**Palletizing station with lift column**

**Who it is for**
We sell packing-line machines to food and consumer-goods packers who still stack cartons by hand. They want a collaborative six-axis arm on a lift column, with its controls in a cabinet, standing between two pallets.

**Work**
- Cartons from 300 × 200 mm and 100 mm high, up to 20 kg, arriving at one end
- Arm reach 1,730 mm
- Pallets 1,200 × 800 and 1,200 × 1,000 mm, 144 mm high, one on each side
- Stacks up to 2,400 mm above the floor, laid layer by layer, in any order within a layer
- At least 6 cartons a minute, 16 hours a day

**Place**
- Floor space at most 1,700 × 2,200 mm
- Passes a door 1,100 mm wide and 2,000 mm high; parts may be taken off
- At most 550 kg, carried on forklift forks 150 × 45 mm
- Indoors, 5 to 40 °C, cardboard dust

**Connections**
- Single-phase 230 V, 3.3 kW at most; air at 0.6 MPa
- Tool face ISO 9409-1-50-4-M6, for customers' own grippers
- Two-channel input for the customer's guard

**Safety**
- ISO 10218
- A power cut must not let arm or carton drop
- A trapped person can be freed without power
- Set-up with the guard open at 250 mm/s at most

**Business**
- 200 stations a year
- Build cost at most €28,000
- We have a general metalworking and assembly shop. Outside firms offer castings, forgings, mouldings, pressings, extrusions, machined parts, gears, surface treatment, electronics and drive components.

**Design reasoning**

**What the pallets ask of the shoulder**

I start with the far corner of a 1,200 × 800 pallet standing against the base. A 300 × 200 carton there has its middle about 1,240 mm from the arm's turning axis. I split the reach into a 900 mm upper arm, a 686 mm forearm and 144 mm of wrist, which makes 1,730 mm. With the pad pointing down, its face hangs 193 mm below the wrist axis. For a 100 mm carton in the first layer, the shoulder can then stand no higher than about 1,590 mm.

From that height, the same corner at 2,400 mm would put the elbow axis at about 2,380 mm, in among cartons already laid. So the lift must travel while stacking. I give it 600 mm, with the shoulder axis between 1,554 and 2,154 mm. At the top, the elbow stands about half a metre over the finished stack.

**Torque along the arm**

Carton and gripper weigh about 26 kg. At 1.73 m they load the shoulder with 26 × 9.81 × 1.73 = 441 Nm, and I estimate 310 Nm more from the links. With two shifts a day, the rated torque must cover that 750 Nm, not just the peak. An 8 Nm motor on a 160:1 gear gives about 900 Nm at 70% efficiency. I rate the joint at 810 Nm and hold its peak to 1,140 Nm, just inside what the gear bears. The elbow needs about 290 Nm and is rated at 340. The first wrist axis needs about 42 Nm to hold carton, gripper and last joint 144 mm out, and is rated at 80. Motor speeds of 3,200, 3,000 and 3,000 rpm give 120, 150 and 180°/s.

A bought arm of this class would, by my estimate, swallow the cost aim, so we build it from bought motors, gears and bearings. Planetary gears are cheaper, but at this ratio they need several stages, and their play is multiplied by 1.7 m. Strain wave gears do it in one stage and leave the middle hollow. Power, bus and a 6 mm air hose run through bores of 22 mm, or 13 mm in the wrists, so no line hangs along the links to catch a carton.

Cost also settles the number of joint sizes. Three sizes serve six axes: large for base and shoulder, medium for the elbow, small three times in the wrist. Large and medium share brake, encoder and drive board. All follow one pattern: a T-shaped housing with output, port and cap. At 200 of most housings a year, die-casting tools would not pay back, so I have them sand cast in A356 and milled at their three openings. That asks for 4 to 5 mm walls, thick port rims and 2 mm of machining stock.

The links are 6061 tubes of 128 and 88 mm with 4 mm walls, bonded and screwed to turned flanges. At its bored end the upper tube has a section modulus of 38,700 mm³, so 1,140 Nm bends it with 29 MPa before the screw holes are counted. Their notches can treble that to about 88 MPa, so fatigue there has still to be worked out.

**A lift that cannot let go**

Column, arm and carton weigh about 1.5 kN. A trapezoidal screw would hold by friction, but would waste most of its power as heat over two shifts. I take a 25 × 10 ball screw and pay for brakes instead. A 750 W servo drives it through a 2:1 belt: 2.4 × 2 Nm with 90% efficiency lifts 2.7 kN, at up to 250 mm/s. I run it at 200 mm/s.

The load turns the screw with 2.1 Nm. The servo's brake would hold three times that, but only while the belt is whole. A second brake of 5 Nm therefore sits on the screw itself, and a sensor counts the large pulley's teeth, and the lift's drive closes both brakes if they stop following the servo.

The column is a 400 × 290 mm box of 2.5 mm sheet, folded as two halves and welded. It runs between two uprights of 120 × 60 × 8 tube on size 25 rails. Its blocks are 340 mm apart, so the shoulder's peak makes a couple of 1,140 / 0.34 = 3.4 kN, shared by two rails. Welding would pull the rails out of line, so the seats of rails, blocks, feet and arm are milled afterwards.

**Standing still without ballast**

A solid base slab 40 mm thick would weigh 1.5 × 0.9 × 0.04 × 7,850 = 424 kg and use up most of the mass limit. I weld a frame from 160 × 80 × 3 tube with an 8 mm deck. At full reach the arm overturns with about 0.5 kNm about the side feet. The rest of the station, some 350 kg acting 410 mm inside them, resists with 1.4 kNm. Emergency stops add to the load, so each hollow levelling foot takes an M10 floor anchor through its stem.

The pallet arms are bolted on and come off for the doorway. The cabinet is 1.5 mm sheet in two halves that slide together round the column. Laser cutting and bending need no tools of their own at this volume.

**Holding any carton**

Plain suction cups would leak wherever a small carton misses them. The foam pad has 44 cells, each with a valve that shuts when uncovered. At 0.06 MPa a 28 mm cell holds 37 N. A 300 × 200 carton covers 20 of them, for 740 N against its 196 N of weight.

**Cables, assembly and service**

One hybrid cable runs in an energy chain inside the column and enters the arm's foot by an angled plug. Behind a hatch, the chain's end can be reached.

The base is welded, milled and coated first. Then come uprights, screw drive, column, mounting plate with its electrics, and cabinet halves. Each joint's bearing, gear, motor and brake are clamped into one unit on the bench and run in before the housing slides over. A joint comes off the same way back, without power. For work under the column, a 20 mm pin props it.

Each joint brake has a hand release under a plug in the cap, to free a trapped person. The link must be held up meanwhile. With a carton at full reach that takes 750 / 1.73 = 434 N, too much for one pair of hands. Over a full stack the pad hangs at 2.4 m or more, and the elbow axis at about 2.9 m. So three adjustable struts come with the station, 0.55 to 1.05 m, 1.05 to 2 m and 2 to 3 m long, each for 1 kN. One is set under wrist, gripper or carton before the brake is released, and its screw then lifts the link. Where none fits there, it goes under the elbow, and only the shoulder's brake is released: that takes up to 750 / 0.9 = 833 N.

**Where it stands against the brief**

- **Payload and reach:** the reach is met at 1,730 mm; the payload isn't shown yet with either adapter. 20 kg there takes 750 of the rated 810 Nm, so the shoulder has only about 7% in hand, and 310 of the 750 are my estimate. The arm's masses must be worked out before release. Cartons arriving at the rear end are nearer, about 860 mm from the axis; the buyer must still tell us the conveyor's height.
- **Smallest carton:** 740 N of hold by calculation; to be tested on cardboard.
- **Stack height and order:** met by geometry at 2,400 mm with the short adapter, open with the longer one. Carrying a 100 mm carton over its neighbours to the farthest corner takes about 1,390 of the 1,586 mm from shoulder to wrist.
- **1,200 × 800 pallet:** within reach at every corner, by about 10 mm of shoulder height with the foam pressed flat; clearance to be tested. In the first layer the arm must be turned over wherever the upper arm would otherwise meet the supply plug or the cabinet's edge, and little room is left there.
- **1,200 × 1,000 pallet:** missed for low cartons. A 300 × 200 carton held at its middle in the far corner must be about 280 mm high in the first layer. A longer gripper adapter would help. It must grow by at least 280 − 100 = 180 mm, to 208 mm, and by up to 25 mm more for what the foam gives: 233 mm. I kept the short one, since at 240 mm the pad can swing into the forearm and into the cabinet's rear wall. The joints' limits, the shoulder's 7% and the reach over the top layer have to be worked out for the longer one first.
- **Rate, duty, temperature and dust:** to be tested. Felt seals and foam gaskets close the joints.
- **Floor space:** met, 1,500 × 1,946 mm over the pallet arms.
- **Door:** met by size, 924 mm wide with the pallet arms off and about 1,720 mm high with lift down and arm folded. It is missed on the forks: they enter from the side, which puts the 1,500 mm length across the doorway. The station needs skates to go through endways, or fork pockets from the end.
- **Mass:** estimated at 420 kg. It stays under 550 kg even if that is 50 kg short; to be weighed.
- **Forks:** met, 204 mm wide and 54 mm above the floor. Ordinary pallet-truck forks are too thick.
- **Supply:** 230 V met. The 3.3 kW is to be tested: 1.9 kW through the arm's 40 A breaker, 750 W for the lift and 240 W for controls come to about 3.2 kW with losses.
- **Air:** to be tested. I expect 0.45 MPa at the ejectors, which need 0.4.
- **Tool face and guard input:** met, with four M6 on a 50 mm circle round a 31.5 mm recess, and a two-channel input on the safety relay.
- **Power cut:** met for the arm, since every axis has a spring-applied brake, the shoulder's good for 10 × 160 = 1,600 Nm against 750, and the lift has two. It is missed for the carton. The ejectors are normally open, so they go on holding it as long as there is air; to be tested. If the compressor stops too, it falls. An air receiver with a non-return valve must hold it until it is taken down. The ejectors draw 2 × 63 = 126 l/min and can spare 0.05 MPa, so each minute takes 126 × 0.1 / 0.05 = 252 litres: it must stand away from the station, in the air line ahead of the air unit, and how long it must last is still to be settled.
- **Freeing a person:** met at the arm's six joints, where a strut for 1 kN takes the 434 N, or 833 N under the elbow; whether one always finds a footing beside a full stack is to be tested. It is missed at the lift, which has no hand release; whether moving the arm frees someone caught by the lift is to be tested. A hand crank must turn the screw against its closed brakes, which takes 5 + 6.4 + 2.6 = 14 Nm and lets nothing drop. How it gets to the screw has to be worked out, since with the lift down the column hides the drive to within 45 mm of the deck.
- **Set-up speed and ISO 10218:** 250 mm/s is set in the controller and needs the cell's enabling switch; both to be tested.
- **Volume:** the processes suit 200 a year.
- **Cost:** open; the parts must be costed against the €28,000 before release. Building the arm, three joint sizes, sand castings and folded sheet serve it.

You won't yet find the crank, air receiver or longer adapter in the model that follows. The first two protect people, and all three hold up its release. The struts and any skates are loose kit and aren't drawn.

design.py (build123d, millimetres) builds the pieces and their assembly, and ends with product, the parts list, where each made piece names the folder of its shop programs. Its other words: bodies: what moves as one, the first standing still; joins: how the copies of a body hold; joints: a tree, each at 0 in the pose drawn; stops: copies that meet at the end of a range; couples: gears, screws, belts and cables; cables: drawn only; order: each copy with the way it comes from, and how far; show: about six seconds of the product at work; yearly: how many are made in a year; spec: the ratings, loads, sizes and flows of such a product; drives: what moves each axis; tools: tool points with their payload; tolerances: datums, sizes and fits that matter, by piece. Part 1 of 5:

FILE: design.py
"""Cobot palletizing station: a six-axis arm, 20 kg at 1730 mm, on a lift column in a control cabinet."""

import math
from collections import defaultdict
from dataclasses import dataclass
from functools import cache
from typing import NamedTuple

from build123d import *


# ---------------------------------------------------------------- Base (the origin lies on the floor under the base axis)
BASE_L, BASE_W, BASE_X = 1500, 900, -40
DECK_Z, DECK_T, DECK_SEAM_X, DECK_SEAM = 180, 8, 360, 2
BEAM_W, BEAM_H, BEAM_WALL, BEAM_R = 80, 160, 3, 6
CROSS_W, CROSS_H = 40, 100  # cross beams under the lift
FLOOR_GAP = DECK_Z - DECK_T - BEAM_H
BEAM_Z = FLOOR_GAP + BEAM_H / 2
BEAM_Y = (BASE_W - BEAM_W) / 2
FORK_XS, FORK_W, FORK_H, FORK_T = (-240, 310), 210, 45, 3  # fork pockets, open to the floor
SENSOR_X, SENSOR_Z, SENSOR_THREAD = 560, 65, (12, 1)  # a pallet that is pushed home has its corner block here, whichever way round it lies
SENSOR_LEAD, LEAD_GROMMET = (-153, 132), (5, 10)
ARM_GROMMET, GROMMET_SHIFT = (14.5, 50), 5  # its hole passes the arm's plug, and lies further out than the cable so that the plug can be drawn
FOOT_XS, FOOT_PAD_D, FOOT_SOLE, FOOT_STEM, ANCHOR_HOLE = (-670, 620), 60, 2, (20, 1.5), 11  # levelling feet
BUSH_D, BUSH_H, BUSH_COLLAR_D, BUSH_COLLAR_H = 32, 24, 44, 4
SPANNER_HOLE = 25  # the way for a socket spanner to each foot and pallet sensor
ARM_X, ARM_L, ARM_PAD_T, ARM_ROOT_T, ARM_PLUG_T = 660, 496, 12, 10, 5  # pallet locating arms
ARM_BOLTS = (32, 88)
ARM_FOOT_Y = 440

# ---------------------------------------------------------------- Cabinet
SHEET_T, SHEET_R = 1.5, 2
CAB_FRONT, CAB_REAR, CAB_W, CAB_H = -730, 370, 360, 1130
SEAM_X, SEAM_GAP, SEAM_LIP = -183, 2, 10
SLOPE, SLOPE_RUN = 30, 205
SLOPE_DROP = SLOPE_RUN * math.tan(math.radians(SLOPE))
SKIRT, SKIRT_HOLE = 22, 13  # the foot flange, and its screws from the wall
SKIRT_XS_FRONT, SKIRT_XS_REAR, SKIRT_YS = (-630, -320), (-120, 310), (-120, 0, 120)
SCREEN_W, SCREEN_H, SCREEN_T, SCREEN_CUT, SCREEN_STUDS, GLASS = 336, 220, 5, (290, 186), (314, 150), (280, 170)
PANEL_HOLE = 22.3  # IEC 60947-5-1 mounting hole
STOP_Z, ISOLATOR_Z, BUTTON_X, BUTTON_PITCH = 1150, 1078, -450, 115
HATCH_X, HATCH_Z, HATCH_W, HATCH_H, HATCH_LAP = -490, 690, 350, 860, 24  # service hatch on the far side
REAR_HATCH_X, REAR_HATCH_Z, REAR_HATCH_W, REAR_HATCH_H = 70, 550, 350, 560  # beside the lift's servo and belt and the arm cable's junction box
KEYHOLE_EYE, KEYHOLE_DROP, HANDLE_L, HANDLE_H = 9, 10, 120, 36  # each cover hangs on its two top screws
FAN_CUT, FAN_FRAME, FAN_SCREWS, FAN_RISE = 125, 150, 138, 320
AIR_Y, AIR_Z, AIR_GLAND, INLET_Z, INLET_YS = 40, 1040, (110, 940), 300, (150, 108)  # air unit and glands on the rear wall
GUARD_GLAND = (129, 345)  # for the cable of the cell's scanner, light curtain or gate
RESET_GLAND = (129, 390)  # for the cable of the reset button, mode key and enabling switch outside the guard
EARTH_XS, COVER_EARTH_XS, EARTH_Z = (-250, -155), (-345, -70), 330  # earth studs of the two halves and their covers
RACK_EARTH, DECK_EARTH, COLUMN_EARTH = (-160, 675), (-345, 150), (0, -60)
RACK_T, RACK_R, STAND_FOOT_T = 2.5, 3, 8  # mounting plate and cable mast
DIN_Z, DIN_L = 740, 330  # top-hat rail EN 60715, 35 x 7.5
RUN_Z, CLEAT_X, CLEAT_YS, CLEAT = 214, -135, (-99, 95), (16, 74, 43)  # the cables' way under the column


class Stand(NamedTuple):
    """An upright channel that faces +y, welded on a foot plate"""
    x: float
    y: float
    w: float
    h: float
    lip: float
    behind: float  # the foot's reach from the face
    before: float


PLATE_STAND = Stand(x=-515, y=-137, w=370, h=920, lip=30, behind=32, before=56)
MAST = Stand(x=-40, y=-120, w=130, h=660, lip=18, behind=30, before=32)  # holds the fixed end of the arm cable inside the column
HYBRID_D, CHAIN_D, CHAIN_R, CHAIN_Z, CHAIN_END, CHAIN_EARS = 14, 23, 100, 670, (24, 28, 50), 44  # the arm cable and its energy chain
CHAIN_X, CHAIN_DROP, LUG_H, LUG_T = 150, 290, 50, 5  # the chain's moving end hangs on a lug, this far under the column's top


# ---------------------------------------------------------------- Lift
COLUMN_L, COLUMN_W, COLUMN_X, COLUMN_TOP = 400, 290, 20, 1700
COLUMN_T, COLUMN_R, COLUMN_GAP, TOP_T = 2.5, 4, 4, 15
ACCESS_X, ACCESS_DROP, ACCESS_W, ACCESS_H, ACCESS_LAP, ACCESS_FRAME_T = 100, 250, 160, 200, 15, 3  # flush hatch in the column's far wall, facing the chain's moving end
LIFT_DOWN, LIFT_UP = 350, 250
POST_W, POST_D, POST_WALL, POST_R, POST_H = 120, 60, 8, 12, 1075  # uprights
POST_FOOT_T, POST_FOOT_X, POST_FOOT_W, POST_HEAD_T = 12, (-91, 59), 296, 10
POST_PAD_L, POST_PAD_T = 120, 8  # pads on the deck; they, the feet and the seats of rails and blocks are all milled after welding
POST_Z = DECK_Z + POST_PAD_T + POST_FOOT_T
RAIL_W, RAIL_H, RAIL_L, RAIL_PITCH, RAIL_Z, RAIL_SEAT = 23, 22, 1060, 60, 15, 1  # size 25 profile rail
BLOCK_W, BLOCK_L, BLOCK_H, BLOCK_FLANGE, BLOCK_HOLES, BLOCK_SPAN = 70, 84, 36, 14, (45, 57), 340
PAD_W, PAD_T, PAD_SEAT, PAD_SEAT_W, WING_W = 120, 12, 2, 72, 276  # behind each block the pad reaches to the column's corners
POST_OFF = COLUMN_L / 2 + PAD_T - PAD_SEAT + BLOCK_H - RAIL_SEAT + POST_D / 2
BUFFER_D, BUFFER_H, BUFFER_AT, LOWER_BUFFER_D, LOWER_BUFFER_AT = 20, 25, (-63, 45), 40, (-71, 52)
SWITCH_Y, SWITCH_ZS, SWITCH_SCREWS, SWITCH_L, SWITCH_W, SWITCH_H = -44, (34, 1051), 22, 34, 14, 31
BELT_SWITCH_X, BELT_SWITCH_SLOT, BELT_SWITCH_NOSE = 60.5, 2, 5  # it is set in its slots, with a feeler gauge, until its nose is 0.9 from the pulley's teeth
YOKE_Z, YOKE_T, YOKE_L, YOKE_W, WIPER_T, WIPER_W = POST_Z + POST_H + POST_HEAD_T, 10, 620, 338, 6, 14  # the yoke backs the cabinet's seam lips
COLUMN_Z = POST_Z + BUFFER_H + LIFT_DOWN
COLUMN_H = COLUMN_TOP - TOP_T - COLUMN_Z
PAD_H = YOKE_Z - BUFFER_H - LIFT_UP - COLUMN_Z
SPACER_D, SPACER_H, DRIVE_T, DRIVE_X, DRIVE_W = 20, 60, 12, (-68, 196), 146
DRIVE_Z = DECK_Z + SPACER_H + DRIVE_T
SERVO_X, SERVO_SIDE, SERVO_L, SERVO_PILOT, SERVO_PCD, SERVO_SHAFT = 121, 80, 170, 70, 90, 19
SERVO_SLIDE, NUT_BAR_W, NUT_BAR_T = (-4, 1), 12, 6  # the servo slides to tension the belt
SUPPORT_D, SUPPORT_SIDE, SUPPORT_H, SUPPORT_FLANGE, SUPPORT_PILOT, SUPPORT_PCD, SEAT_H = 85, 68, 52, 22, 57, 70, 26  # FK20 unit
BRAKE_D, BRAKE_H, BRAKE_BORE, BRAKE_PCD, BRAKE_SEAT_T, BRAKE_HUB_H = 102, 43, 36, 90, 12, 24  # size 08 brake on the screw
BRAKE_Z = SEAT_H + SUPPORT_FLANGE + BRAKE_SEAT_T
BRAKE_COVER_T, COLLAR_D, COLLAR_H, TROUGH_D, TROUGH_H, TROUGH_WALL = 4, 38, 10, 72, 20, 3  # the cover that keeps the screw's grease out of that brake
V_RING_D, V_RING_H = 33, 6  # V-25A, as fitted
PROP_D, PROP_HEAD_D, PROP_HOLE, PROP_Y, PROP_Z, PROP_PARK = 20, 26, 20.5, 36, 602, (78, 56)  # the pin that props the raised column; it is kept in the drive plate
SCREW_D, SCREW_LEAD, SCREW_TOP, SCREW_JOURNAL, SCREW_END, SCREW_TIP = 25, 10, 1095, 20, 17, 15
GUIDE_H, KEY_L, KEYS = 20, 18, {SCREW_END: (5, 3), SERVO_SHAFT: (6, 3.5), SCREW_JOURNAL: (6, 3.5)}  # DIN 6885 keys: width, and depth in the shaft
PULLEY_Z, PULLEY_H, BELT_W, BELT_PITCH, SCREW_TEETH, SERVO_TEETH = 215, 21, 15, 5, 48, 24
NUT_Z, NUT_D, NUT_L, NUT_FLANGE_D, NUT_FLANGE_T, NUT_PCD = 740, 40, 85, 62, 12, 51  # DIN 69051 nut
SLEEVE_D, SLEEVE_H, SOCKET_H, ROD_D, ROD_WALL, ROD_END_D, ROD_END_H, ROD_END_PCD = 64, 50, 8, 48, 3.5, 84, 14, 68
ROD_Z = NUT_Z + NUT_FLANGE_T + SLEEVE_H - SOCKET_H
ROD_L = COLUMN_TOP - TOP_T - ROD_END_H - ROD_Z

# ---------------------------------------------------------------- Arm
UPPER_ARM, FOREARM = 900, 686
POSE_BASE, POSE_LEAN, POSE_RISE, POSE_TOOL = -6, 4.5, 3, 5
FOOT_SIDE, FOOT_R, FOOT_T, FOOT_BOLTS, FOOT_D, FOOT_H, FOOT_WALL, FOOT_RIM = 250, 30, 22, 190, 186, 98, 7, 17
FOOT_PIN, FOOT_PIN_PCD, FOOT_PIN_ANGLES = 8, 256, (30, 240)  # a round and a diamond pin
PLUG_ANGLE, PLUG_Z, PLUG_SEAT, PLUG_SPOT, PLUG_REACH, PLUG_THREAD = -30, 62, 92, 38, 212, (32, 1.5)  # the arm's supply plug, size M40
DRAFT = 1.5
FIT, PORT_FIT = 0.03, 0.12  # pilots and slip fits are this much under their bores; those in a casting's port, more
BOND, LINK_BOND = 0.06, 0.2  # glued seats likewise
PIN_GRIP, PIN_PLAY, PIN_REACH = 0.02, 0.1, 6  # a dowel is pressed into one piece, and reaches into the other with play
EDGE = 0.5  # lead-in chamfers
SPIGOT = 3
STOCK, CAST_R = 2, 2  # machining stock and inside corners of castings
GASKET_T, SQUEEZE, CAP_GASKET_T, CAP_SQUEEZE = 1, 0.2, 3, 1  # rubber under the gripper body, closed-cell foam under the caps
BOARD_T, CAP_WALL, CAP_R = 2, 2.5, 0.7
BALL_W, BALL_SECTION, SEAL_W, SEAL_SECTION, SHIM_T = 7, 12, 4, 7, 1.5  # 68 series bearings and G-type seals
BALL_GRIP, SEAL_GRIP = 0.01, 0.15  # a k5 seat is this much over the bearing's bore, a seal's rubber jacket over its seat
WAVE_GRIP, TUBE_GRIP = 0.05, {"Large": 0.05, "Small": 0.04}  # press fits in H7 bores: the rotor shaft in the wave generator, the cable tube in the output flange
CORD, CORD_GROOVE, FELT_T, FELT_GROOVE, FELT_GRIP = 1, (1.3, 0.75), 4, 3, 0.4  # the O-rings round a gear's grease, and the felt seal at a joint's gap
BRIDGE_L, BRIDGE_FOOT, BRIDGE_LAND, BRIDGE_SCREWS = 72, (43, 53), (31, 46.5), 16  # the block that takes a large board's heat to the motor housing
HEAT_PAD_T, HEAT_GAP = 1.4, 1
FUSE_D, FUSE_L, FUSE_R = 10, 30, 70  # the wrists' fuse in the elbow
UNION_D, UNION_L = 10.5, 32  # hose union
LEAD_ANGLE, LEVER_ANGLE, STACK_ANGLE = 90, 240, 30  # of a joint's motor leads, its brake's hand release and the first screw that clamps its gear
LEVER_ROOT, RELEASE_HOLE = 4, 5  # the hole in each cap over the hand release


class Port(NamedTuple):
    """A face that takes twelve screws and a dowel round a pilot bore."""
    d: float
    pilot: float
    pcd: float
    screw: int
    grip: float  # of the flange that is screwed to it
    length: float  # of the screws
    rim: float


LARGE_PORT = Port(d=186, pilot=156, pcd=170, screw=6, grip=10, length=20, rim=20)
MEDIUM_PORT = Port(d=162, pilot=132, pcd=145, screw=5, grip=8, length=16, rim=16)
SMALL_PORT = Port(d=108, pilot=88, pcd=98, screw=4, grip=6, length=14, rim=15)
UPPER_PORT = Port(d=156, pilot=126, pcd=143, screw=6, grip=10, length=20, rim=20)
FORE_PORT = SMALL_PORT._replace(grip=8, length=16)


class Core(NamedTuple):
    """What surrounds a joint's hollow shaft behind the motor"""
    name: str
    shaft: float
    tube: float
    tube_bore: float
    tip_bearing: tuple  # outside diameter and width; it centres the tube at the encoder
    brake_d: float
    brake_h: float
    brake_pcd: float
    lever: tuple  # the stalk of the brake's hand release: how far from the axis, its diameter and its height
    screw: int
    stud: float  # engaged length of posts and brake screws
    post_pcd: float
    posts: tuple
    disc_d: float
    disc_h: float
    reader_d: float
    board_d: float


LARGE_CORE = Core("Large", shaft=40, tube=25, tube_bore=22, tip_bearing=(32, 4), brake_d=84, brake_h=24, brake_pcd=76, lever=(68.5, 5, 69), screw=4, stud=6,
                  post_pcd=94, posts=(32, 10, 20), disc_d=60, disc_h=6, reader_d=104, board_d=128)
SMALL_CORE = Core("Small", shaft=25, tube=15, tube_bore=13, tip_bearing=(20, 3.5), brake_d=52, brake_h=15, brake_pcd=46, lever=(47, 4, 52), screw=3, stud=5,
                  post_pcd=60, posts=(22, 8, 15), disc_d=38, disc_h=5, reader_d=66, board_d=88)
# Where the sockets stand on the drive boards
SOCKETS = {"Large": {"plus": (50, 7.5), "minus": (50, -7.5), "bus in": (42, -31), "bus out": (26, -46), "brake": (-53, -12), "encoder": (-42, -33)},
           "Small": {"plus": (36, 5), "minus": (36, -6), "bus in": (29, -21), "bus out": (15, -34), "brake": (-37, -9), "encoder": (-27, -24)}}
MOTOR_TERMINALS = {"Large": [(-19, 52), (0, 53), (19, 52)], "Small": [(-13, 34.5), (0, 35), (13, 34.5)]}
LUG_SCREWS = {"Large": {"plus": 4, "minus": 5, "motor": 4}, "Small": {"plus": 3, "minus": 4, "motor": 3}}  # the plus lug does not go over the minus screw


@dataclass(frozen=True)
class Size:
    """A joint module. z runs from its output face to its cap."""
    name: str
    core: Core
    port: Port  # what its output flange is screwed to
    barrel: float
    wall: float
    rim_z: float
    cap_h: float
    slope: float
    ring_d: float
    ring_h: float
    flange_d: float
    race_bore: float  # crossed roller bearing
    race_w: float
    track: float
    race_pcd: float
    race_screw: tuple
    gear_size: int  # strain wave gear, cup type
    ratio: int
    gear_d: float
    gear_pcd: float
    gear_screw: tuple
    gear_pilot: float
    cup_d: float
    cup_l: float
    spline_w: float
    wave_w: float
    boss_bore: float
    boss_t: float
    boss_pcd: float
    boss_screw: tuple
    plate_t: float
    plate_screw: tuple
    stack_screw: tuple  # four of them clamp bearing, gear and motor together
    ledge_t: float
    lead_notch: tuple  # in the housing's ledge: its width, and how far its round end is from the axis
    motor_d: float
    stator_d: float
    stator_bore: float
    stack: float
    end_turn: float

    race_z = property(lambda s: s.port.grip + 2)
    race_top = property(lambda s: s.race_z + s.race_w)
    cup_z = property(lambda s: s.race_top + 1)
    gear_z = property(lambda s: s.cup_z + s.cup_l)
    spline_z = property(lambda s: s.gear_z - s.spline_w)
    wave_top = property(lambda s: s.gear_z - 3.5)
    wave_z = property(lambda s: s.wave_top - s.wave_w)
    nose_z = property(lambda s: s.wave_z + SEAL_W + 1)
    motor_z = property(lambda s: s.gear_z + s.plate_t)
    ledge_z = property(lambda s: s.motor_z + s.plate_t)
    ledge_top = property(lambda s: s.ledge_z + s.ledge_t)
    ledge_bore = property(lambda s: s.motor_d + 1)
    front_z = property(lambda s: s.gear_z + SEAL_W)
    stack_z = property(lambda s: s.front_z + BALL_W + 1 + s.end_turn)
    rear_z = property(lambda s: s.stack_z + s.stack + s.end_turn + 1)
    brake_z = property(lambda s: s.rear_z + 12)
    disc_z = property(lambda s: s.brake_z + s.core.brake_h + 1)
    reader_z = property(lambda s: s.brake_z + s.core.posts[0])
    tube_top = property(lambda s: s.reader_z + BOARD_T + 1 + s.core.disc_h)
    board_z = property(lambda s: s.reader_z + BOARD_T + s.core.posts[1])
    post_top = property(lambda s: s.board_z + BOARD_T + s.core.posts[2])
    skirt_z = property(lambda s: s.ring_h + 0.5)
    cap_z = property(lambda s: s.rim_z + CAP_GASKET_T - CAP_SQUEEZE)


LARGE = Size("Large", LARGE_CORE, LARGE_PORT, barrel=192, wall=5, rim_z=216, cap_h=41, slope=7, ring_d=192, ring_h=8, flange_d=182,
             race_bore=75, race_w=22, track=120, race_pcd=94, race_screw=(8, 30),
             gear_size=45, ratio=160, gear_d=155, gear_pcd=140, gear_screw=(8, 100), gear_pilot=124, cup_d=110, cup_l=58, spline_w=24, wave_w=22,
             boss_bore=36, boss_t=8, boss_pcd=54, boss_screw=(12, 25),
             plate_t=8, plate_screw=(4, 10), stack_screw=(6, 90), ledge_t=15, lead_notch=(20, 65), motor_d=123, stator_d=115, stator_bore=77, stack=40, end_turn=8)
MEDIUM = Size("Medium", LARGE_CORE, MEDIUM_PORT, barrel=162, wall=5, rim_z=204, cap_h=21, slope=0, ring_d=162, ring_h=6, flange_d=154,
              race_bore=65, race_w=18, track=102, race_pcd=82, race_screw=(6, 25),
              gear_size=40, ratio=120, gear_d=135, gear_pcd=120, gear_screw=(6, 90), gear_pilot=106, cup_d=97, cup_l=53, spline_w=21, wave_w=20,
              boss_bore=32, boss_t=7, boss_pcd=50, boss_screw=(10, 20),
              plate_t=8, plate_screw=(4, 10), stack_screw=(5, 80), ledge_t=8, lead_notch=(20, 54), motor_d=105, stator_d=95, stator_bore=63, stack=32, end_turn=7)
SMALL = Size("Small", SMALL_CORE, SMALL_PORT, barrel=112, wall=4, rim_z=156, cap_h=16, slope=0, ring_d=114, ring_h=20, flange_d=106,
             race_bore=40, race_w=13, track=62, race_pcd=51, race_screw=(4, 20),
             gear_size=25, ratio=100, gear_d=85, gear_pcd=75, gear_screw=(4, 65), gear_pilot=67, cup_d=60, cup_l=37, spline_w=11, wave_w=15,
             boss_bore=20, boss_t=4, boss_pcd=30, boss_screw=(6, 12),
             plate_t=6, plate_screw=(3, 8), stack_screw=(3, 60), ledge_t=6, lead_notch=(12, 33), motor_d=66, stator_d=60, stator_bore=39, stack=22, end_turn=5)


class Tee(NamedTuple):
    """A T-shaped casting: its barrel along z, its port toward +x."""
    size: Size
    port: Port
    port_z: float
    port_x: float
    blend: float


BASE_TEE = Tee(LARGE, LARGE_PORT, port_z=106, port_x=110, blend=3)
SHOULDER_TEE = Tee(LARGE, UPPER_PORT, port_z=114, port_x=150, blend=10)
KNUCKLE_TEE = Tee(MEDIUM, UPPER_PORT, port_z=91, port_x=100, blend=3)  # the closed elbow piece on the upper arm
ELBOW_TEE = Tee(MEDIUM, FORE_PORT, port_z=116, port_x=105, blend=8)
WRIST_TEE = Tee(SMALL, SMALL_PORT, port_z=78, port_x=66, blend=3)
KNUCKLE_L, KNUCKLE_CROWN, KNUCKLE_R = 178, 4, 5


class Link(NamedTuple):
    """A tube with a bonded flange and a rubber band at each end."""
    port: Port
    d: float
    wall: float
    span: float  # from port to port
    sleeve: float
    screw: int
    band_d: float
    band_l: float
    band_grip: float  # it is moulded this much under the tube and the flange

    socket = property(lambda link: link.d - 2 * link.wall + 1.5)  # the tube's ends are bored to this


UPPER_LINK = Link(UPPER_PORT, d=128, wall=4, span=UPPER_ARM - SHOULDER_TEE.port_x - KNUCKLE_TEE.port_x, sleeve=40, screw=5, band_d=161, band_l=48, band_grip=3.2)
FORE_LINK = Link(FORE_PORT, d=88, wall=4, span=FOREARM - ELBOW_TEE.port_x - WRIST_TEE.port_x, sleeve=32, screw=4, band_d=114, band_l=35, band_grip=2.5)

# Tool flange ISO 9409-1-50-4-M6
TOOL_RIM_H, TOOL_H, TOOL_D, TOOL_PCD, TOOL_RECESS, TOOL_DOWEL, TOOL_BORE = 20, 26, 63, 50, 31.5, 6, 16
SCREW_ROOM, LEAD_ROOM, TOOL_SOCKET_Z = (62, 8), (24, 17), -13  # the flange's two pockets, by diameter and depth
ADAPTER_H = 28

# ---------------------------------------------------------------- Gripper
GRIP_L, GRIP_W, GRIP_R, GRIP_H, GRIP_PLATE_T, FOAM_T = 360, 270, 10, 29, 6, 25
GRIP_WALL, GRIP_FLOOR, GRIP_BOSS, POCKET_R = 12, 7.5, 76, 10  # two vacuum chambers
CELLS, CELL_PITCH, CELL_D, VALVE_THREAD, VALVE_BORE = (8, 6), 42, 28, 5, 2  # each cell has a valve that shuts if no carton covers it
EJECTOR_AT, EJECTOR, EJECTOR_SCREWS = (68, 45), (36, 110, 28), 96
VACUUM_PORT, O_RING, O_RING_GROOVE = 12, (16, 2), (2.7, 1.5)
DROP_SENSOR_Y, DROP_SENSOR_BOSS, DROP_SENSOR_H, DROP_WINDOW = 46, 24, 12, 13  # it looks down through the pad, onto any carton that covers the middle
TEE_Y, HUB_Y, HUB = -60, 85, (24, 50, 20)  # air tee and signal hub

# ---------------------------------------------------------------- Screws and holes
PITCH = {3: 0.5, 4: 0.7, 5: 0.8, 6: 1, 8: 1.25, 10: 1.5, 12: 1.75, 16: 2}
CLEARANCE = {3: 3.4, 4: 4.5, 5: 5.5, 6: 6.6, 8: 9, 10: 11, 12: 13.5}
SOCKET_HEAD = {3: (5.5, 2.5), 4: (7, 3), 5: (8.5, 4), 6: (10, 5), 8: (13, 6), 10: (16, 8), 12: (18, 10)}  # head, key
BUTTON_HEAD = {3: (5.7, 1.65, 2), 4: (7.6, 2.2, 2.5), 5: (9.5, 2.75, 3), 6: (10.5, 3.3, 4)}  # head, height, key
CLINCH_HOLE = 5.4
POINT = math.tan(math.radians(20))  # of a 140 degree drill
UP, DOWN = (Align.CENTER, Align.CENTER, Align.MIN), (Align.CENTER, Align.CENTER, Align.MAX)


class Holes(NamedTuple):
    """Like holes that enter one face. With a pitch they are tapped, to their depth."""
    face: Plane
    at: list
    d: float
    depth: float
    pitch: float = 0
    blind: bool = False
    sink: tuple = ()  # counterbore: diameter, depth
    cone: float = 0  # 90 degree countersink
    reamed: bool = False

    @property
    def drill(self):
        return round(round((self.d - self.pitch) * 10 + 0.01) / 10, 1)

    @property
    def drilled(self):
        return self.depth + 3 * self.pitch * self.blind

    def seats(self, frame=Location()):
        """Where the screws' heads bear."""
        return [frame * self.face.location * Pos(x, y, -self.sink[1] if self.sink else 0) for x, y in self.at]


def top(z):
    return Plane.XY.offset(z)


def under(z):
    return Plane((0, 0, z), x_dir=(1, 0, 0), z_dir=(0, 0, -1))


def radial(angle, r, z):
    """A face that looks outward, r from the z axis."""
    out = Vector(1, 0, 0).rotate(Axis.Z, angle)
    return Plane(out * r + Vector(0, 0, z), x_dir=(0, 0, -1), z_dir=out)


def ring_of(pcd, count, phase=0):
    return [(pcd / 2 * math.cos(a), pcd / 2 * math.sin(a)) for a in (math.radians(phase + 360 * k / count) for k in range(count))]


def grid(xs, ys):
    return [(x, y) for x in xs for y in ys]


def corners(w, h, x=0, y=0):
    return grid((x - w / 2, x + w / 2), (y - h / 2, y + h / 2))


def clear(face, at, screw, depth, sunk=False):
    return Holes(face, at, CLEARANCE[screw], depth, sink=(SOCKET_HEAD[screw][0] + (0.5 if screw < 5 else 1), screw + 0.4) if sunk else ())


def tapped(face, at, screw, depth, blind=False, pitch=0):
    return Holes(face, at, screw, depth, pitch or PITCH[screw], blind)


def half_section(points):
    """Half a turned piece's section, from its (radius, z) corners."""
    with BuildSketch(Plane.XZ) as sketch:
        with BuildLine():
            Polyline(*points, close=True)
        make_face()
    return sketch.sketch


def profile(*steps):
    """(diameter, z) corners as (radius, z); a third number chamfers that corner."""
    points, out = [Vector(s[0] / 2, s[1]) for s in steps], []
    for k, step in enumerate(steps):
        here, beside = points[k], (points[k - 1], points[(k + 1) % len(points)])
        out += [here + (p - here).normalized() * step[2] for p in beside] if len(step) > 2 else [here]
    return [(p.X, p.Y) for p in out]


def drill(*groups):
    """Cuts the holes into the part that is being built."""
    for h in groups:
        r, core = h.d / 2, h.drill / 2
        mouth = [(h.sink[0] / 2, 0), (h.sink[0] / 2, -h.sink[1]), (r, -h.sink[1])] if h.sink else [(h.cone / 2, 0), (r, r - h.cone / 2)] if h.cone else [(r, 0)]
        run_out = [(core, -h.depth), (core, -h.drilled)] if h.blind and h.pitch else []
        with BuildPart() as cutter:
            revolve(half_section([(0, 0), *mouth, (r, -h.depth), *run_out, (0, -h.drilled - core * POINT * h.blind)]), Axis.Z)
        with Locations(*[h.face.location * Pos(x, y) for x, y in h.at]):
            add(cutter.part, mode=Mode.SUBTRACT)


def turned(section, *holes):
    with BuildPart() as part:
        revolve(half_section(section), Axis.Z)
        drill(*holes)
    return part.part


def annulus(bore, outside, z0, z1):
    return profile((bore, z0), (outside, z0), (outside, z1), (bore, z1))


def barrel(d, z0, z1, mode=Mode.ADD, plane=Plane.XY):
    """A cylinder from z0 to z1 over the plane, in the part that is being built."""
    with Locations(plane.offset(z0)):
        Cylinder(d / 2, z1 - z0, align=UP, mode=mode)


def slab(w, h, z0, z1, r=0, at=(0, 0), mode=Mode.ADD, plane=Plane.XY):
    """A block with rounded corners from z0 to z1 over the plane, in the part that is being built."""
    with BuildSketch(plane.offset(z0)) as sketch:
        with Locations(at):
            RectangleRounded(w, h, r) if r else Rectangle(w, h)
    extrude(sketch.sketch, z1 - z0, dir=plane.z_dir, mode=mode)


def plate(w, h, t, r, *holes, at=(0, 0)):
    with BuildPart() as part:
        slab(w, h, 0, t, r, at)
        drill(*holes)
    return part.part


def bent_section(points, t, r, plane):
    """The section of a bent sheet. points trace one of its faces, with the metal on their left; r is the inside radius."""
    way = [(Vector(b) - Vector(a)).normalized() for a, b in zip(points, points[1:])]
    left = [Vector(-w.Y, w.X) for w in way]
    mitres = [left[0], *((a + b) / (1 + a.dot(b)) for a, b in zip(left, left[1:])), left[-1]]
    other = [Vector(p) + m * t for p, m in zip(points, mitres)]
    with BuildSketch(plane) as sketch:
        with BuildLine():
            Polyline(*points, *other[::-1], close=True)
        make_face()
        for k in range(1, len(points) - 1):
            inner, outer = (other[k], points[k]) if way[k - 1].cross(way[k]).Z > 0 else (points[k], other[k])
            fillet(sketch.vertices().sort_by_distance(inner)[0], r)
            fillet(sketch.vertices().sort_by_distance(outer)[0], r + t)
    return sketch.sketch


def hex_socket(key, z, depth):
    with BuildSketch(top(z)) as sketch:
        RegularPolygon(key / 2, 6, major_radius=False)
    extrude(sketch.sketch, -depth, mode=Mode.SUBTRACT)


def shank(d, length):
    return (0, -length), (d, -length, min(0.12 * d, 0.6))


def make_socket_screw(d, length):
    """ISO 4762"""
    head, key = SOCKET_HEAD[d]
    with BuildPart() as part:
        revolve(half_section(profile(*shank(d, length), (d, 0), (head, 0), (head, d, d / 10), (0, d))), Axis.Z)
        hex_socket(key, d, 0.55 * d)
    return part.part


def make_button_screw(d, length):
    """ISO 7380"""
    head, high, key = BUTTON_HEAD[d]
    with BuildPart() as part:
        revolve(half_section(profile(*shank(d, length), (d, 0), (head, 0), (head, 0.15 * high), (0.85 * head, 0.55 * high), (1.25 * key, high), (0, high))), Axis.Z)
        hex_socket(key, high, 0.6 * high)
    return part.part


def make_countersunk_screw(d, length):
    """ISO 10642"""
    with BuildPart() as part:
        revolve(half_section(profile(*shank(d, length), (d, -0.62 * d), (2.24 * d, 0), (0, 0))), Axis.Z)
        hex_socket(BUTTON_HEAD[d][2], 0, 0.45 * d)
    return part.part


def make_set_screw(d, length):
    """ISO 4026"""
    with BuildPart() as part:
        revolve(half_section(profile(*shank(d, length), (d, 0), (0, 0))), Axis.Z)
        hex_socket(d / 2, 0, d / 2)
    return part.part


def make_nut(d, flats, high):
    with BuildPart() as part:
        with BuildSketch():
            RegularPolygon(flats / 2, 6, major_radius=False)
            Circle(d / 2, mode=Mode.SUBTRACT)
        extrude(amount=high)
    return part.part


def make_washer(bore, d, t):
    """ISO 7089"""
    return turned(annulus(bore, d, 0, t))


def dowel(d, length):
    """ISO 2338"""
    return turned(profile((0, 0), (d, 0, d / 10), (d, length, d / 10), (0, length)))


def make_clinch_nut():
    return turned(profile((4, -0.9), (CLINCH_HOLE, -0.9), (CLINCH_HOLE, 0), (7.9, 0), (7.9, 2), (4, 2)))


def diamond_pin(d):
    """Its lower half is pressed in; its upper half bears only toward y."""
    with BuildPart() as part:
        revolve(half_section(profile((0, 0), (d + FIT, 0, d / 10), (d + FIT, d), (d - FIT, d), (d - FIT, 2 * d, d / 10), (0, 2 * d))), Axis.Z)
        for k in (-1, 1):
            slab(d / 2, d, d, 2 * d, at=(k * d / 2, 0), mode=Mode.SUBTRACT)
    return part.part


def o_ring(bore, cord):
    with BuildPart() as part:
        Torus((bore + cord) / 2, cord / 2)
    return part.part


# ================================================================ Joint modules
def port_pattern(port):
    return ring_of(port.pcd, 12, 15)


def port_holes(port, face):
    return [tapped(face, port_pattern(port), port.screw, port.length - port.grip + 2, blind=True), Holes(face, [(port.pcd / 2, 0)], port.screw + PIN_PLAY, PIN_REACH + 2, blind=True)]


def pin_hole(port):
    """In the flange that is screwed to the port."""
    return Holes(top(port.grip), [(port.pcd / 2, 0)], port.screw - PIN_GRIP, port.grip, reamed=True)


def gear_pattern(s):
    return ring_of(s.gear_pcd, 12, 15)


def race_pattern(s):
    return ring_of(s.race_pcd, 8, 22.5)


def boss_pattern(s):
    return ring_of(s.boss_pcd, 8)


def plate_pattern(s):
    return ring_of(s.gear_pcd + 1, 4)


def stack_pattern(s, face):
    return ring_of(s.gear_pcd + 1, 4, STACK_ANGLE * face.z_dir.Z)


def stack_holes(s, face, depth):
    return clear(face, stack_pattern(s, face), s.stack_screw[0], depth)


def post_pattern(core):
    return ring_of(core.post_pcd, 3, 30)


def brake_pattern(core):
    return ring_of(core.brake_pcd, 3, 90)


def bridge_pattern(core):
    return grid((-BRIDGE_SCREWS / 2, BRIDGE_SCREWS / 2), [sum(BRIDGE_FOOT) / 2]) * (core is LARGE_CORE)


def cord_groove(bore, face, way):
    """The corners of an O-ring's recess at the mouth of a bore, from the bore to the face; way: 1 if the metal lies above the face."""
    wide, floor = bore + 2 * CORD_GROOVE[0], face + way * CORD_GROOVE[1]
    return [(bore, floor, 0.3), (wide, floor), (wide, face)]


def output_flange_section(s):
    c, p = s.core, s.port
    return profile((c.tube_bore, -SPIGOT, 1), (p.pilot - PORT_FIT, -SPIGOT, EDGE), (p.pilot - PORT_FIT, 0), (s.flange_d, 0, EDGE), (s.flange_d, p.grip, EDGE),
                   (s.cup_d - 2, p.grip), (s.cup_d - 2, s.race_z), (s.race_bore - FIT, s.race_z), (s.race_bore - FIT, s.cup_z, EDGE),
                   (s.boss_bore - FIT, s.cup_z), (s.boss_bore - FIT, s.cup_z + SPIGOT, EDGE), (c.tube, s.cup_z + SPIGOT, EDGE), (c.tube, s.race_z), (c.tube_bore, s.race_z))


def output_flange_holes(s):
    return [clear(top(s.port.grip), port_pattern(s.port), s.port.screw, s.port.grip),
            clear(under(-SPIGOT), race_pattern(s), s.race_screw[0], SPIGOT + s.race_z),
            tapped(top(s.cup_z), boss_pattern(s), s.boss_screw[0], s.boss_screw[1] - s.boss_t + 2.5, blind=True), pin_hole(s.port)]


def output_flange(s):
    return turned(output_flange_section(s), *output_flange_holes(s))


def race_track(s, play):
    """The rollers' V between the rings of the crossed roller bearing, bottom to top."""
    d, middle, v = s.track + play, s.race_z + s.race_w / 2, s.race_w / 6
    return [(d, s.race_z), (d, middle - v), (d + 2 * v, middle), (d, middle + v), (d, s.race_top)]


def inner_race_holes(s):
    return [tapped(under(s.race_z), race_pattern(s), s.race_screw[0], s.race_w)]


def outer_race_holes(s):
    face = top(s.race_top)
    return [tapped(face, gear_pattern(s), s.gear_screw[0], s.race_w), tapped(face, stack_pattern(s, face), s.stack_screw[0], s.race_w)]


def inner_race(s):
    return turned(profile(*cord_groove(s.race_bore, s.race_z, 1), *race_track(s, 0), (s.race_bore, s.race_top, EDGE)), *inner_race_holes(s))


def outer_race(s):
    track, pilot = race_track(s, 0.12), s.gear_pilot - FIT
    return turned(profile(*track[:-1], (track[0][0], s.race_top + SPIGOT), (pilot, s.race_top + SPIGOT, EDGE), (pilot, s.race_top), (s.gear_d, s.race_top), (s.gear_d, s.race_z)), *outer_race_holes(s))


def flexspline(s):
    """The cup with its boss; its teeth are not drawn"""
    boss, mouth = s.race_bore, s.wave_top
    return turned(profile((s.boss_bore, s.cup_z, EDGE), (s.cup_d, s.cup_z, 1), (s.cup_d, mouth), (s.cup_d - 2, mouth), (s.cup_d - 2, s.cup_z + 1.5),
                          (boss, s.cup_z + 1.5), (boss, s.cup_z + s.boss_t), (s.boss_bore, s.cup_z + s.boss_t)), flexspline_holes(s))


def flexspline_holes(s):
    return clear(top(s.cup_z + s.boss_t), boss_pattern(s), s.boss_screw[0], s.boss_t)


def circular_spline(s):
    bore, pilot = s.cup_d + 0.6, s.gear_pilot - FIT
    return turned(profile((bore, s.spline_z - SPIGOT), (pilot, s.spline_z - SPIGOT, EDGE), (pilot, s.spline_z), (s.gear_d, s.spline_z), (s.gear_d, s.gear_z),
                          *cord_groove(s.gear_pilot, s.gear_z, -1)[::-1], (s.gear_pilot, s.gear_z - SPIGOT), (bore, s.gear_z - SPIGOT)),
                  clear(top(s.gear_z), gear_pattern(s), s.gear_screw[0], s.spline_w), stack_holes(s, top(s.gear_z), s.spline_w))


def flat_x(core):
    """The drive flats of the rotor shaft, from its axis."""
    return core.shaft / 2 - 1.5


def flatted_bore(core, z0, z1, play=0):
    with BuildSketch(top(z0)) as bore:
        Circle((core.shaft - 1 + play) / 2)
        with Locations((flat_x(core) + BOND, 0)):
            Rectangle(10, core.shaft, align=(Align.MIN, Align.CENTER), mode=Mode.SUBTRACT)
    extrude(bore.sketch, z1 - z0, mode=Mode.SUBTRACT)


def wave_generator(s):
    with BuildPart() as part:
        revolve(half_section(profile((s.core.tube + SEAL_SECTION, s.wave_z), (s.cup_d - 2.4, s.wave_z, 1), (s.cup_d - 2.4, s.wave_top, 1), (s.core.tube + 2, s.wave_top),
                                     (s.core.tube + 2, s.wave_z + SEAL_W), (s.core.tube + SEAL_SECTION, s.wave_z + SEAL_W))), Axis.Z)
        flatted_bore(s.core, s.nose_z, s.wave_top)
    return part.part


def gear_housing_section(s):
    return profile(*cord_groove(s.gear_pilot, s.race_top, 1), (s.gear_d, s.race_top, EDGE), (s.gear_d, s.spline_z, EDGE), *cord_groove(s.gear_pilot, s.spline_z, -1)[::-1])


def gear_housing_holes(s):
    return [clear(top(s.spline_z), gear_pattern(s), s.gear_screw[0], s.spline_z - s.race_top), stack_holes(s, top(s.spline_z), s.spline_z - s.race_top)]


def gear_housing(s):
    return turned(gear_housing_section(s), *gear_housing_holes(s))


def bearing_plate_section(s):
    d, low, high = s.core.shaft, s.wave_top + 1, s.front_z + BALL_W
    return profile((d + 3, low), (s.gear_pilot - FIT, low, EDGE), (s.gear_pilot - FIT, s.gear_z), (s.gear_d, s.gear_z, EDGE), (s.gear_d, s.motor_z, EDGE),
                   (s.stator_d - FIT, s.motor_z), (s.stator_d - FIT, high, EDGE), (d + BALL_SECTION, high, EDGE), (d + BALL_SECTION, s.front_z),
                   (d + SEAL_SECTION, s.front_z, 0.3), (d + SEAL_SECTION, s.gear_z - 0.5), (d + 3, s.gear_z - 0.5))


def bearing_plate_holes(s):
    return [clear(under(s.gear_z), gear_pattern(s), s.gear_screw[0], s.plate_t), clear(under(s.gear_z), plate_pattern(s), s.plate_screw[0], s.plate_t, sunk=True),
            stack_holes(s, under(s.gear_z), s.plate_t)]


def bearing_plate(s):
    return turned(bearing_plate_section(s), *bearing_plate_holes(s))


def motor_housing_section(s):
    d, shoulder, floor = s.core.shaft, s.stack_z + s.stack, s.rear_z + BALL_W + SHIM_T
    return profile((s.stator_d, s.motor_z, EDGE), (s.gear_d, s.motor_z, EDGE), (s.gear_d, s.ledge_z, EDGE), (s.ledge_bore - 2 * FIT, s.ledge_z),
                   (s.ledge_bore - 2 * FIT, s.ledge_top - 1), (s.motor_d, s.ledge_top), (s.motor_d, s.brake_z, EDGE), (d + 5, s.brake_z, EDGE), (d + 5, floor),
                   (d + BALL_SECTION, floor), (d + BALL_SECTION, s.rear_z, EDGE), (s.stator_d - 3, s.rear_z), (s.stator_d - 3, shoulder), (s.stator_d, shoulder))


def lead_hole(s):
    """The way out for the motor's leads."""
    return Holes(radial(LEAD_ANGLE, s.motor_d / 2, s.rear_z - s.end_turn / 2 - 0.5), [(0, 0)], s.end_turn + 0.5, (s.motor_d - s.stator_d) / 2 + 3)


def lead_bush(s):
    hole = lead_hole(s)
    return turned(annulus(hole.d - 1, hole.d + 0.2, 2.8 - hole.depth, -0.2))


def motor_housing_holes(s):
    c = s.core
    return [clear(under(s.motor_z), gear_pattern(s), s.gear_screw[0], s.plate_t), tapped(under(s.motor_z), plate_pattern(s), s.plate_screw[0], s.plate_t),
            stack_holes(s, under(s.motor_z), s.plate_t), tapped(top(s.brake_z), brake_pattern(c) + post_pattern(c) + bridge_pattern(c), c.screw, c.stud + 2.5, blind=True), lead_hole(s)]


def motor_housing(s):
    return turned(motor_housing_section(s), *motor_housing_holes(s))


def stator(s):
    z0, z1, iron, coil, inside = s.stack_z, s.stack_z + s.stack, s.stator_d - BOND, s.stator_d - 5, s.stator_bore + 2
    return turned(profile((s.stator_bore, z0), (inside, z0), (inside, z0 - s.end_turn, 1.5), (coil, z0 - s.end_turn, 1.5), (coil, z0), (iron, z0),
                          (iron, z1), (coil, z1), (coil, z1 + s.end_turn, 1.5), (inside, z1 + s.end_turn, 1.5), (inside, z1), (s.stator_bore, z1)))


def rotor(s):
    return turned(annulus(s.core.shaft + 3 + BOND, s.stator_bore - 1.2, s.stack_z, s.stack_z + s.stack))


def rotor_shaft_section(s):
    """The track of the seal, between wave generator and front bearing, is hardened to 55 HRC."""
    c, d = s.core, s.core.shaft
    bore, nose, seat, end, front = c.tube + 3, d - 1 + WAVE_GRIP, d + BALL_GRIP, s.disc_z + c.disc_h, s.front_z + BALL_W
    tip, floor = c.tip_bearing[0] - BALL_GRIP, s.disc_z - c.tip_bearing[1]
    return profile((bore, s.nose_z), (nose, s.nose_z, EDGE), (nose, s.wave_top), (seat, s.wave_top + EDGE), (seat, front), (d + 3, front), (d + 3, s.stack_z - 2),
                   (d + 7, s.stack_z - 2), (d + 7, s.stack_z), (d + 3, s.stack_z), (d + 3, s.rear_z, 0.3), (seat, s.rear_z), (seat, s.brake_z + 1 - EDGE), (d - 1, s.brake_z + 1),
                   (d - 1, s.disc_z), (disc_seat(c), s.disc_z), (disc_seat(c), end, 0.3), (tip, end, 0.3), (tip, floor), (bore, floor))


def disc_seat(core):
    return 2 * flat_x(core)


def rotor_shaft_flats(s):
    return [(s.nose_z, s.wave_top), (s.brake_z + 1, s.disc_z)]


def rotor_shaft(s):
    with BuildPart() as part:
        revolve(half_section(rotor_shaft_section(s)), Axis.Z)
        for z0, z1 in rotor_shaft_flats(s):
            slab(10, s.core.shaft, z0, z1, at=(flat_x(s.core) + 5, 0), mode=Mode.SUBTRACT)
    return part.part


def cable_tube_section(s):
    """Its foot is pressed into the output flange; seal, tip bearing and code disc slide onto the rest. The seal runs on hard chrome."""
    c, step = s.core, s.cup_z + SPIGOT
    foot = c.tube + TUBE_GRIP[c.name]
    return profile((c.tube_bore, s.race_z), (foot, s.race_z, 0.3), (foot, step), (c.tube - PIN_GRIP, step), (c.tube - PIN_GRIP, s.tube_top, 0.3), (c.tube_bore, s.tube_top, 0.3))


def cable_tube(s):
    return turned(cable_tube_section(s))


def felt_seal(s):
    floor = s.ring_h - FELT_GROOVE
    return turned(annulus(s.flange_d + 0.3, s.ring_d - 3 + FELT_GRIP, floor, floor + FELT_T))


def slide_ring_section(s):
    bore, floor = s.flange_d + 0.3, s.ring_h - FELT_GROOVE
    return profile((bore, 0, EDGE), (s.ring_d, 0, EDGE), (s.ring_d, s.ring_h, EDGE), (s.ring_d - 3, s.ring_h), (s.ring_d - 3, floor), (bore, floor))


def slide_ring(s):
    return turned(slide_ring_section(s))


def ball_track(core, play):
    """Where the two rings meet; the balls are drawn as a bead"""
    d = core.shaft + 3.8 + play
    return [(d, 0), (d, 1.5), (d + 4, BALL_W / 2), (d, BALL_W - 1.5), (d, BALL_W)]


def ball_inner(core):
    return turned(profile((core.shaft, 0), *ball_track(core, 0), (core.shaft, BALL_W)))


def ball_outer(core):
    outside = core.shaft + BALL_SECTION
    return turned(profile(*ball_track(core, 0.12), (outside, BALL_W, 0.3), (outside, 0, 0.3)))


def tip_track(core, play):
    """Its balls are drawn as a bead"""
    d, wide = core.tube + 2.2 + play, core.tip_bearing[1]
    return [(d, 0), (d, wide / 2 - 0.7), (d + 1.4, wide / 2), (d, wide / 2 + 0.7), (d, wide)]


def tip_inner(core):
    return turned(profile((core.tube, 0), *tip_track(core, 0), (core.tube, core.tip_bearing[1])))


def tip_outer(core):
    outside, wide = core.tip_bearing
    return turned(profile(*tip_track(core, 0.12), (outside, wide), (outside, 0)))


def shim_ring(core):
    """Picked to leave 0.05 of end float, so that the gear's thrust cannot shift brake disc or code disc."""
    return turned(annulus(core.shaft + 6, core.shaft + BALL_SECTION - 0.4, 0, SHIM_T))


def shaft_seal(d):
    jacket = d + SEAL_SECTION + SEAL_GRIP
    return turned(profile((d + 2, 0), (jacket, 0), (jacket, SEAL_W), (d + 2, SEAL_W), (d - 0.2, SEAL_W / 2)))


def brake_holes(core):
    return clear(top(core.brake_h), brake_pattern(core), core.screw, core.brake_h)


def brake_body(core):
    """Coil, springs and armature, with the slot in which the disc runs."""
    bore, slot = core.shaft + 7, core.brake_pcd - 6
    with BuildPart() as part:
        revolve(half_section(profile((bore, 0), (core.brake_d, 0), (core.brake_d, core.brake_h, EDGE), (bore, core.brake_h), (bore, 6.2), (slot, 6.2), (slot, 2.8), (bore, 2.8))), Axis.Z)
        drill(brake_holes(core))
        lever_arm(core, Mode.SUBTRACT)
    return part.part


def lever_spot(core):
    return ring_of(2 * core.lever[0], 1, LEVER_ANGLE)[0]


def lever_arm(core, mode):
    (r, d, _), root = core.lever, core.brake_d / 2 - LEVER_ROOT
    slab(r - root, d, core.brake_h / 2, core.brake_h / 2 + d, at=((r + root) / 2, 0), mode=mode, plane=Plane(Rot(0, 0, LEVER_ANGLE)))


def brake_lever(core):
    """The hand release: while its stalk is pushed 3 mm down, with 60 N at most, it holds the armature off the disc. Its cam inside the brake is not drawn"""
    _, d, high = core.lever
    with BuildPart() as part:
        lever_arm(core, Mode.ADD)
        barrel(d, core.brake_h / 2, high, plane=Plane(Pos(*lever_spot(core))))
    return part.part


def brake_disc(core):
    with BuildPart() as part:
        barrel(core.shaft + 5, 1, core.brake_h - 2)
        barrel(core.brake_pcd - 7, 3, 6)
        flatted_bore(core, 1, core.brake_h, BOND)
    return part.part


def disc_screw_hole(core, seat):
    return tapped(radial(0, core.disc_d / 2, core.disc_h / 2), [(0, 0)], 3, (core.disc_d - seat) / 2 + 0.5)


def motor_disc(core):
    return turned(annulus(disc_seat(core) + PIN_GRIP, core.disc_d, 0, core.disc_h), disc_screw_hole(core, disc_seat(core)))


def output_disc(core):
    """Its nose stands on the tip bearing's inner ring, which sets the reading gap."""
    nose = -core.disc_h - BOARD_T - 2
    return turned(profile((core.tube, nose), (core.tube + 2, nose), (core.tube + 2, 0), (core.disc_d, 0), (core.disc_d, core.disc_h), (core.tube, core.disc_h)), disc_screw_hole(core, core.tube))

def reader_board(core):
    with BuildPart() as part:
        revolve(half_section(annulus(core.tube + 5, core.reader_d, 0, BOARD_T)), Axis.Z)
        slab(5, 10, BOARD_T, BOARD_T + 4, plane=Plane(Rot(0, 0, 210)), at=(core.post_pcd / 2 - 2, 0))  # its socket
        drill(clear(top(BOARD_T), post_pattern(core), core.screw, BOARD_T))
        if bridge_pattern(core):
            slab(core.reader_d, 20, 0, BOARD_T, at=(0, BRIDGE_FOOT[0] + 9), mode=Mode.SUBTRACT)
    return part.part


def bridge_heights():
    """Of the shelf's underside, which clears the encoder board; of the step that clears the motor lugs' pins; and of the land under the transistors."""
    land = LARGE.board_z - LARGE.brake_z - HEAT_GAP
    return LARGE_CORE.posts[0] + BOARD_T + 1, land - 3, land


def bridge_holes():
    land = bridge_heights()[2]
    return clear(top(land), bridge_pattern(LARGE_CORE), 4, land)._replace(sink=(7.5, land - 34))


def make_heat_bridge():
    (inner, back), (front, rear), (shelf, step, land) = BRIDGE_FOOT, BRIDGE_LAND, bridge_heights()
    with BuildPart() as part:
        with BuildSketch(Plane.YZ):
            with BuildLine():
                Polyline((inner, 0), (back, 0), (back, step), (rear, step), (rear, land), (front, land), (front, shelf), (inner, shelf), close=True)
            make_face()
        extrude(amount=BRIDGE_L / 2, both=True)
        drill(bridge_holes())
    return part.part


def make_thermal_pad():
    return plate(BRIDGE_L, BRIDGE_LAND[1] - BRIDGE_LAND[0], HEAT_PAD_T, 0, at=(0, sum(BRIDGE_LAND) / 2))


def make_wrist_fuse():
    return turned(profile((0, 0), (FUSE_D, 0, 2), (FUSE_D, FUSE_L, 2), (0, FUSE_L)))


def make_hose_union():
    return turned(profile((6, -UNION_L / 2), (UNION_D, -UNION_L / 2, 1), (UNION_D, UNION_L / 2, 1), (6, UNION_L / 2)))


def post_thread(core, length):
    return tapped(top(length), [(0, 0)], core.screw, core.stud + 1)


def hex_post(core, length):
    with BuildPart() as part:
        with BuildSketch():
            RegularPolygon(SOCKET_HEAD[core.screw][0] / 2, 6, major_radius=False)
        extrude(amount=length)
        barrel(core.screw, -core.stud, 0)
        drill(post_thread(core, length))
    return part.part


def board_hole(core):
    return core.tube_bore + 2


def post_hole(core):
    return {3: 3.2, 4: 4.3}[core.screw]


def drive_board(core):
    at, screws = SOCKETS[core.name], LUG_SCREWS[core.name]
    lugs = [Holes(top(BOARD_T), spots, screws[pole] + 0.7, BOARD_T) for pole, spots in (("plus", [at["plus"]]), ("minus", [at["minus"]]), ("motor", MOTOR_TERMINALS[core.name]))]
    return turned(annulus(board_hole(core), core.board_d, 0, BOARD_T), Holes(top(BOARD_T), post_pattern(core), post_hole(core), BOARD_T), *lugs)


# ================================================================ Castings, caps and links
def port_face(tee, x=None):
    return radial(0, tee.port_x if x is None else x, tee.port_z)


def sloped(s, z):
    """The plane of a barrel's rim or of its cap's top: it rises toward the port."""
    return Plane(Pos(0, 0, z) * Rot(0, -s.slope, 0))


def add_port(part, tee):
    """The branch of a T, blended into its barrel."""
    before = part.part
    barrel(tee.port.d, 0, tee.port_x, plane=port_face(tee, 0))
    on_both = lambda p: abs(math.hypot(p.X, p.Y) - tee.size.barrel / 2) + abs(math.hypot(p.Y, p.Z - tee.port_z) - tee.port.d / 2) < 0.01
    fillet([e for e in new_edges(before, combined=part.part) if on_both(e @ 0.37)], tee.blend)


def port_room(tee, wall):
    """The hollow of the branch: a thin wall behind a thick rim."""
    p = tee.port
    with BuildPart(mode=Mode.PRIVATE) as branch:
        barrel(p.d - 2 * wall, 0, tee.port_x - p.rim, plane=port_face(tee, 0))
        fillet(branch.faces().sort_by(Axis.X)[-1].edges(), CAST_R)
    add(branch.part)
    barrel(p.pilot - 2 * STOCK, 0, tee.port_x + 10, plane=port_face(tee, 0))


def machine_port(port, face):
    with BuildPart(mode=Mode.PRIVATE) as pilot:
        revolve(half_section(profile((0, -SPIGOT - 1), (port.pilot, -SPIGOT - 1), (port.pilot, -EDGE), (port.pilot + 2 * EDGE, 0), (0, 0))), Axis.Z)
    add(face.location * pilot.part, mode=Mode.SUBTRACT)
    drill(*port_holes(port, face))


def seat_d(s):
    return s.gear_d + 3


def skirt_bore(s):
    """Diameter and end of the bore that clears the output flange and the heads of its screws, if the barrel reaches over them."""
    end = s.port.grip + s.port.screw + 4
    return (s.flange_d + 2, end) if end > s.skirt_z else None


def cored_mouth(s):
    return min(s.barrel - 2 * s.wall, s.flange_d + 2 - 2 * STOCK)


@cache
def housing_skin(tee, low, high):
    with BuildPart() as part:
        barrel(tee.size.barrel, low, high)
        add_port(part, tee)
    return part.part


@cache
def housing_room(tee):
    """What the core leaves hollow: barrel and branch, less the bulkhead that carries the module."""
    s = tee.size
    with BuildPart() as bulkhead:
        slab(s.barrel, s.barrel + 20, s.ledge_z - STOCK, s.ledge_top + STOCK, at=(seat_d(s) / 2 + 2 - s.barrel / 2, 0))
        barrel(s.ledge_bore - 2 * STOCK, 0, s.rim_z, Mode.SUBTRACT)
    with BuildPart() as part:
        barrel(s.barrel - 2 * s.wall, s.skirt_z - 10, s.rim_z + 30)
        port_room(tee, s.wall)
        add(bulkhead.part, mode=Mode.SUBTRACT)
        levels = (s.ledge_z - STOCK, s.ledge_top + STOCK)
        fillet([e for e in part.edges().filter_by(GeomType.CIRCLE) if abs(e.radius - s.barrel / 2 + s.wall) < 0.01 and any(abs(e.center().Z - z) < 0.01 for z in levels)], CAST_R)
        if cored_mouth(s) < s.barrel - 2 * s.wall:
            revolve(half_section(annulus(cored_mouth(s), s.barrel - s.wall, s.skirt_z - 10, skirt_bore(s)[1] + 2)), Axis.Z, mode=Mode.SUBTRACT)
    return part.part


def ledge_holes(s):
    return clear(top(s.ledge_top), gear_pattern(s), s.gear_screw[0], s.ledge_t)


def head_holes(s):
    """The heads of the screws that clamp the gear stand in these, and clock the housing."""
    return stack_holes(s, under(s.ledge_z), s.ledge_t + STOCK)._replace(d=SOCKET_HEAD[s.stack_screw[0]][0] + 0.5)


def ledge_notches(s):
    """The motor's leads and the brake's hand release pass these while the housing goes on: each one's angle, and how far the centre of its round end is from the axis."""
    (width, end), (r, d, _) = s.lead_notch, s.core.lever
    return [(LEAD_ANGLE, end), (LEVER_ANGLE, r + d / 2 + 1 - width / 2)]


def joint_housing(tee):
    s = tee.size
    with BuildPart() as part:
        add(housing_skin(tee, s.skirt_z, s.rim_z + 20))
        split(bisect_by=sloped(s, s.rim_z), keep=Keep.BOTTOM)
        add(housing_room(tee), mode=Mode.SUBTRACT)
        if skirt_bore(s):
            barrel(skirt_bore(s)[0], 0, skirt_bore(s)[1], Mode.SUBTRACT)
        barrel(seat_d(s), s.skirt_z, s.ledge_z, Mode.SUBTRACT)
        barrel(seat_d(s), s.ledge_top, s.rim_z, Mode.SUBTRACT)
        barrel(s.ledge_bore, s.ledge_z, s.ledge_top, Mode.SUBTRACT)
        for angle, end in ledge_notches(s):
            with BuildSketch(top(s.ledge_z - STOCK).rotated((0, 0, angle))):
                with Locations((end / 2, 0)):
                    SlotCenterToCenter(end, s.lead_notch[0])
            extrude(amount=s.ledge_t + 2 * STOCK, mode=Mode.SUBTRACT)
        drill(ledge_holes(s), head_holes(s))
        machine_port(tee.port, port_face(tee))
    return part.part


def crowned(d, z0, z1, r):
    """Half the section of a barrel whose end is crowned."""
    with BuildSketch(Plane.XZ) as sketch:
        with BuildLine():
            Polyline((0, z1), (0, z0), (d / 2, z0), (d / 2, z1 - KNUCKLE_CROWN))
            TangentArc((0, z1), (d / 2, z1 - KNUCKLE_CROWN), tangent=(1, 0))
        make_face()
        fillet(sketch.vertices().sort_by_distance((d / 2, z1))[0], r)
    return sketch.sketch


@cache
def knuckle_skin():
    with BuildPart() as part:
        revolve(crowned(MEDIUM.barrel, 0, KNUCKLE_L + KNUCKLE_CROWN, KNUCKLE_R), Axis.Z)
        add_port(part, KNUCKLE_TEE)
    return part.part


@cache
def knuckle_room():
    wall = MEDIUM.wall
    with BuildPart() as part:
        revolve(crowned(MEDIUM.barrel - 2 * wall, MEDIUM_PORT.rim, KNUCKLE_L + KNUCKLE_CROWN - wall, 4), Axis.Z)
        fillet(part.faces().sort_by(Axis.Z)[0].edges(), CAST_R)
        barrel(MEDIUM_PORT.pilot - 2 * STOCK, -10, MEDIUM_PORT.rim)
        port_room(KNUCKLE_TEE, wall)
    return part.part


def make_elbow_piece():
    with BuildPart() as part:
        add(knuckle_skin())
        add(knuckle_room(), mode=Mode.SUBTRACT)
        machine_port(MEDIUM_PORT, under(0))
        machine_port(UPPER_PORT, port_face(KNUCKLE_TEE))
    return part.part


def foot_holes():
    return clear(top(FOOT_T), corners(FOOT_BOLTS, FOOT_BOLTS), 12, FOOT_T)._replace(sink=(26, 2))


def foot_pins():
    return [ring_of(FOOT_PIN_PCD, 1, angle)[0] for angle in FOOT_PIN_ANGLES]


def foot_pin_holes():
    return Holes(under(0), [(x, -y) for x, y in foot_pins()], FOOT_PIN + PIN_GRIP, FOOT_PIN + 2, blind=True, reamed=True)


def foot_plug_hole():
    return tapped(radial(PLUG_ANGLE, PLUG_SEAT, PLUG_Z), [(0, 0)], PLUG_THREAD[0], 9, pitch=PLUG_THREAD[1])
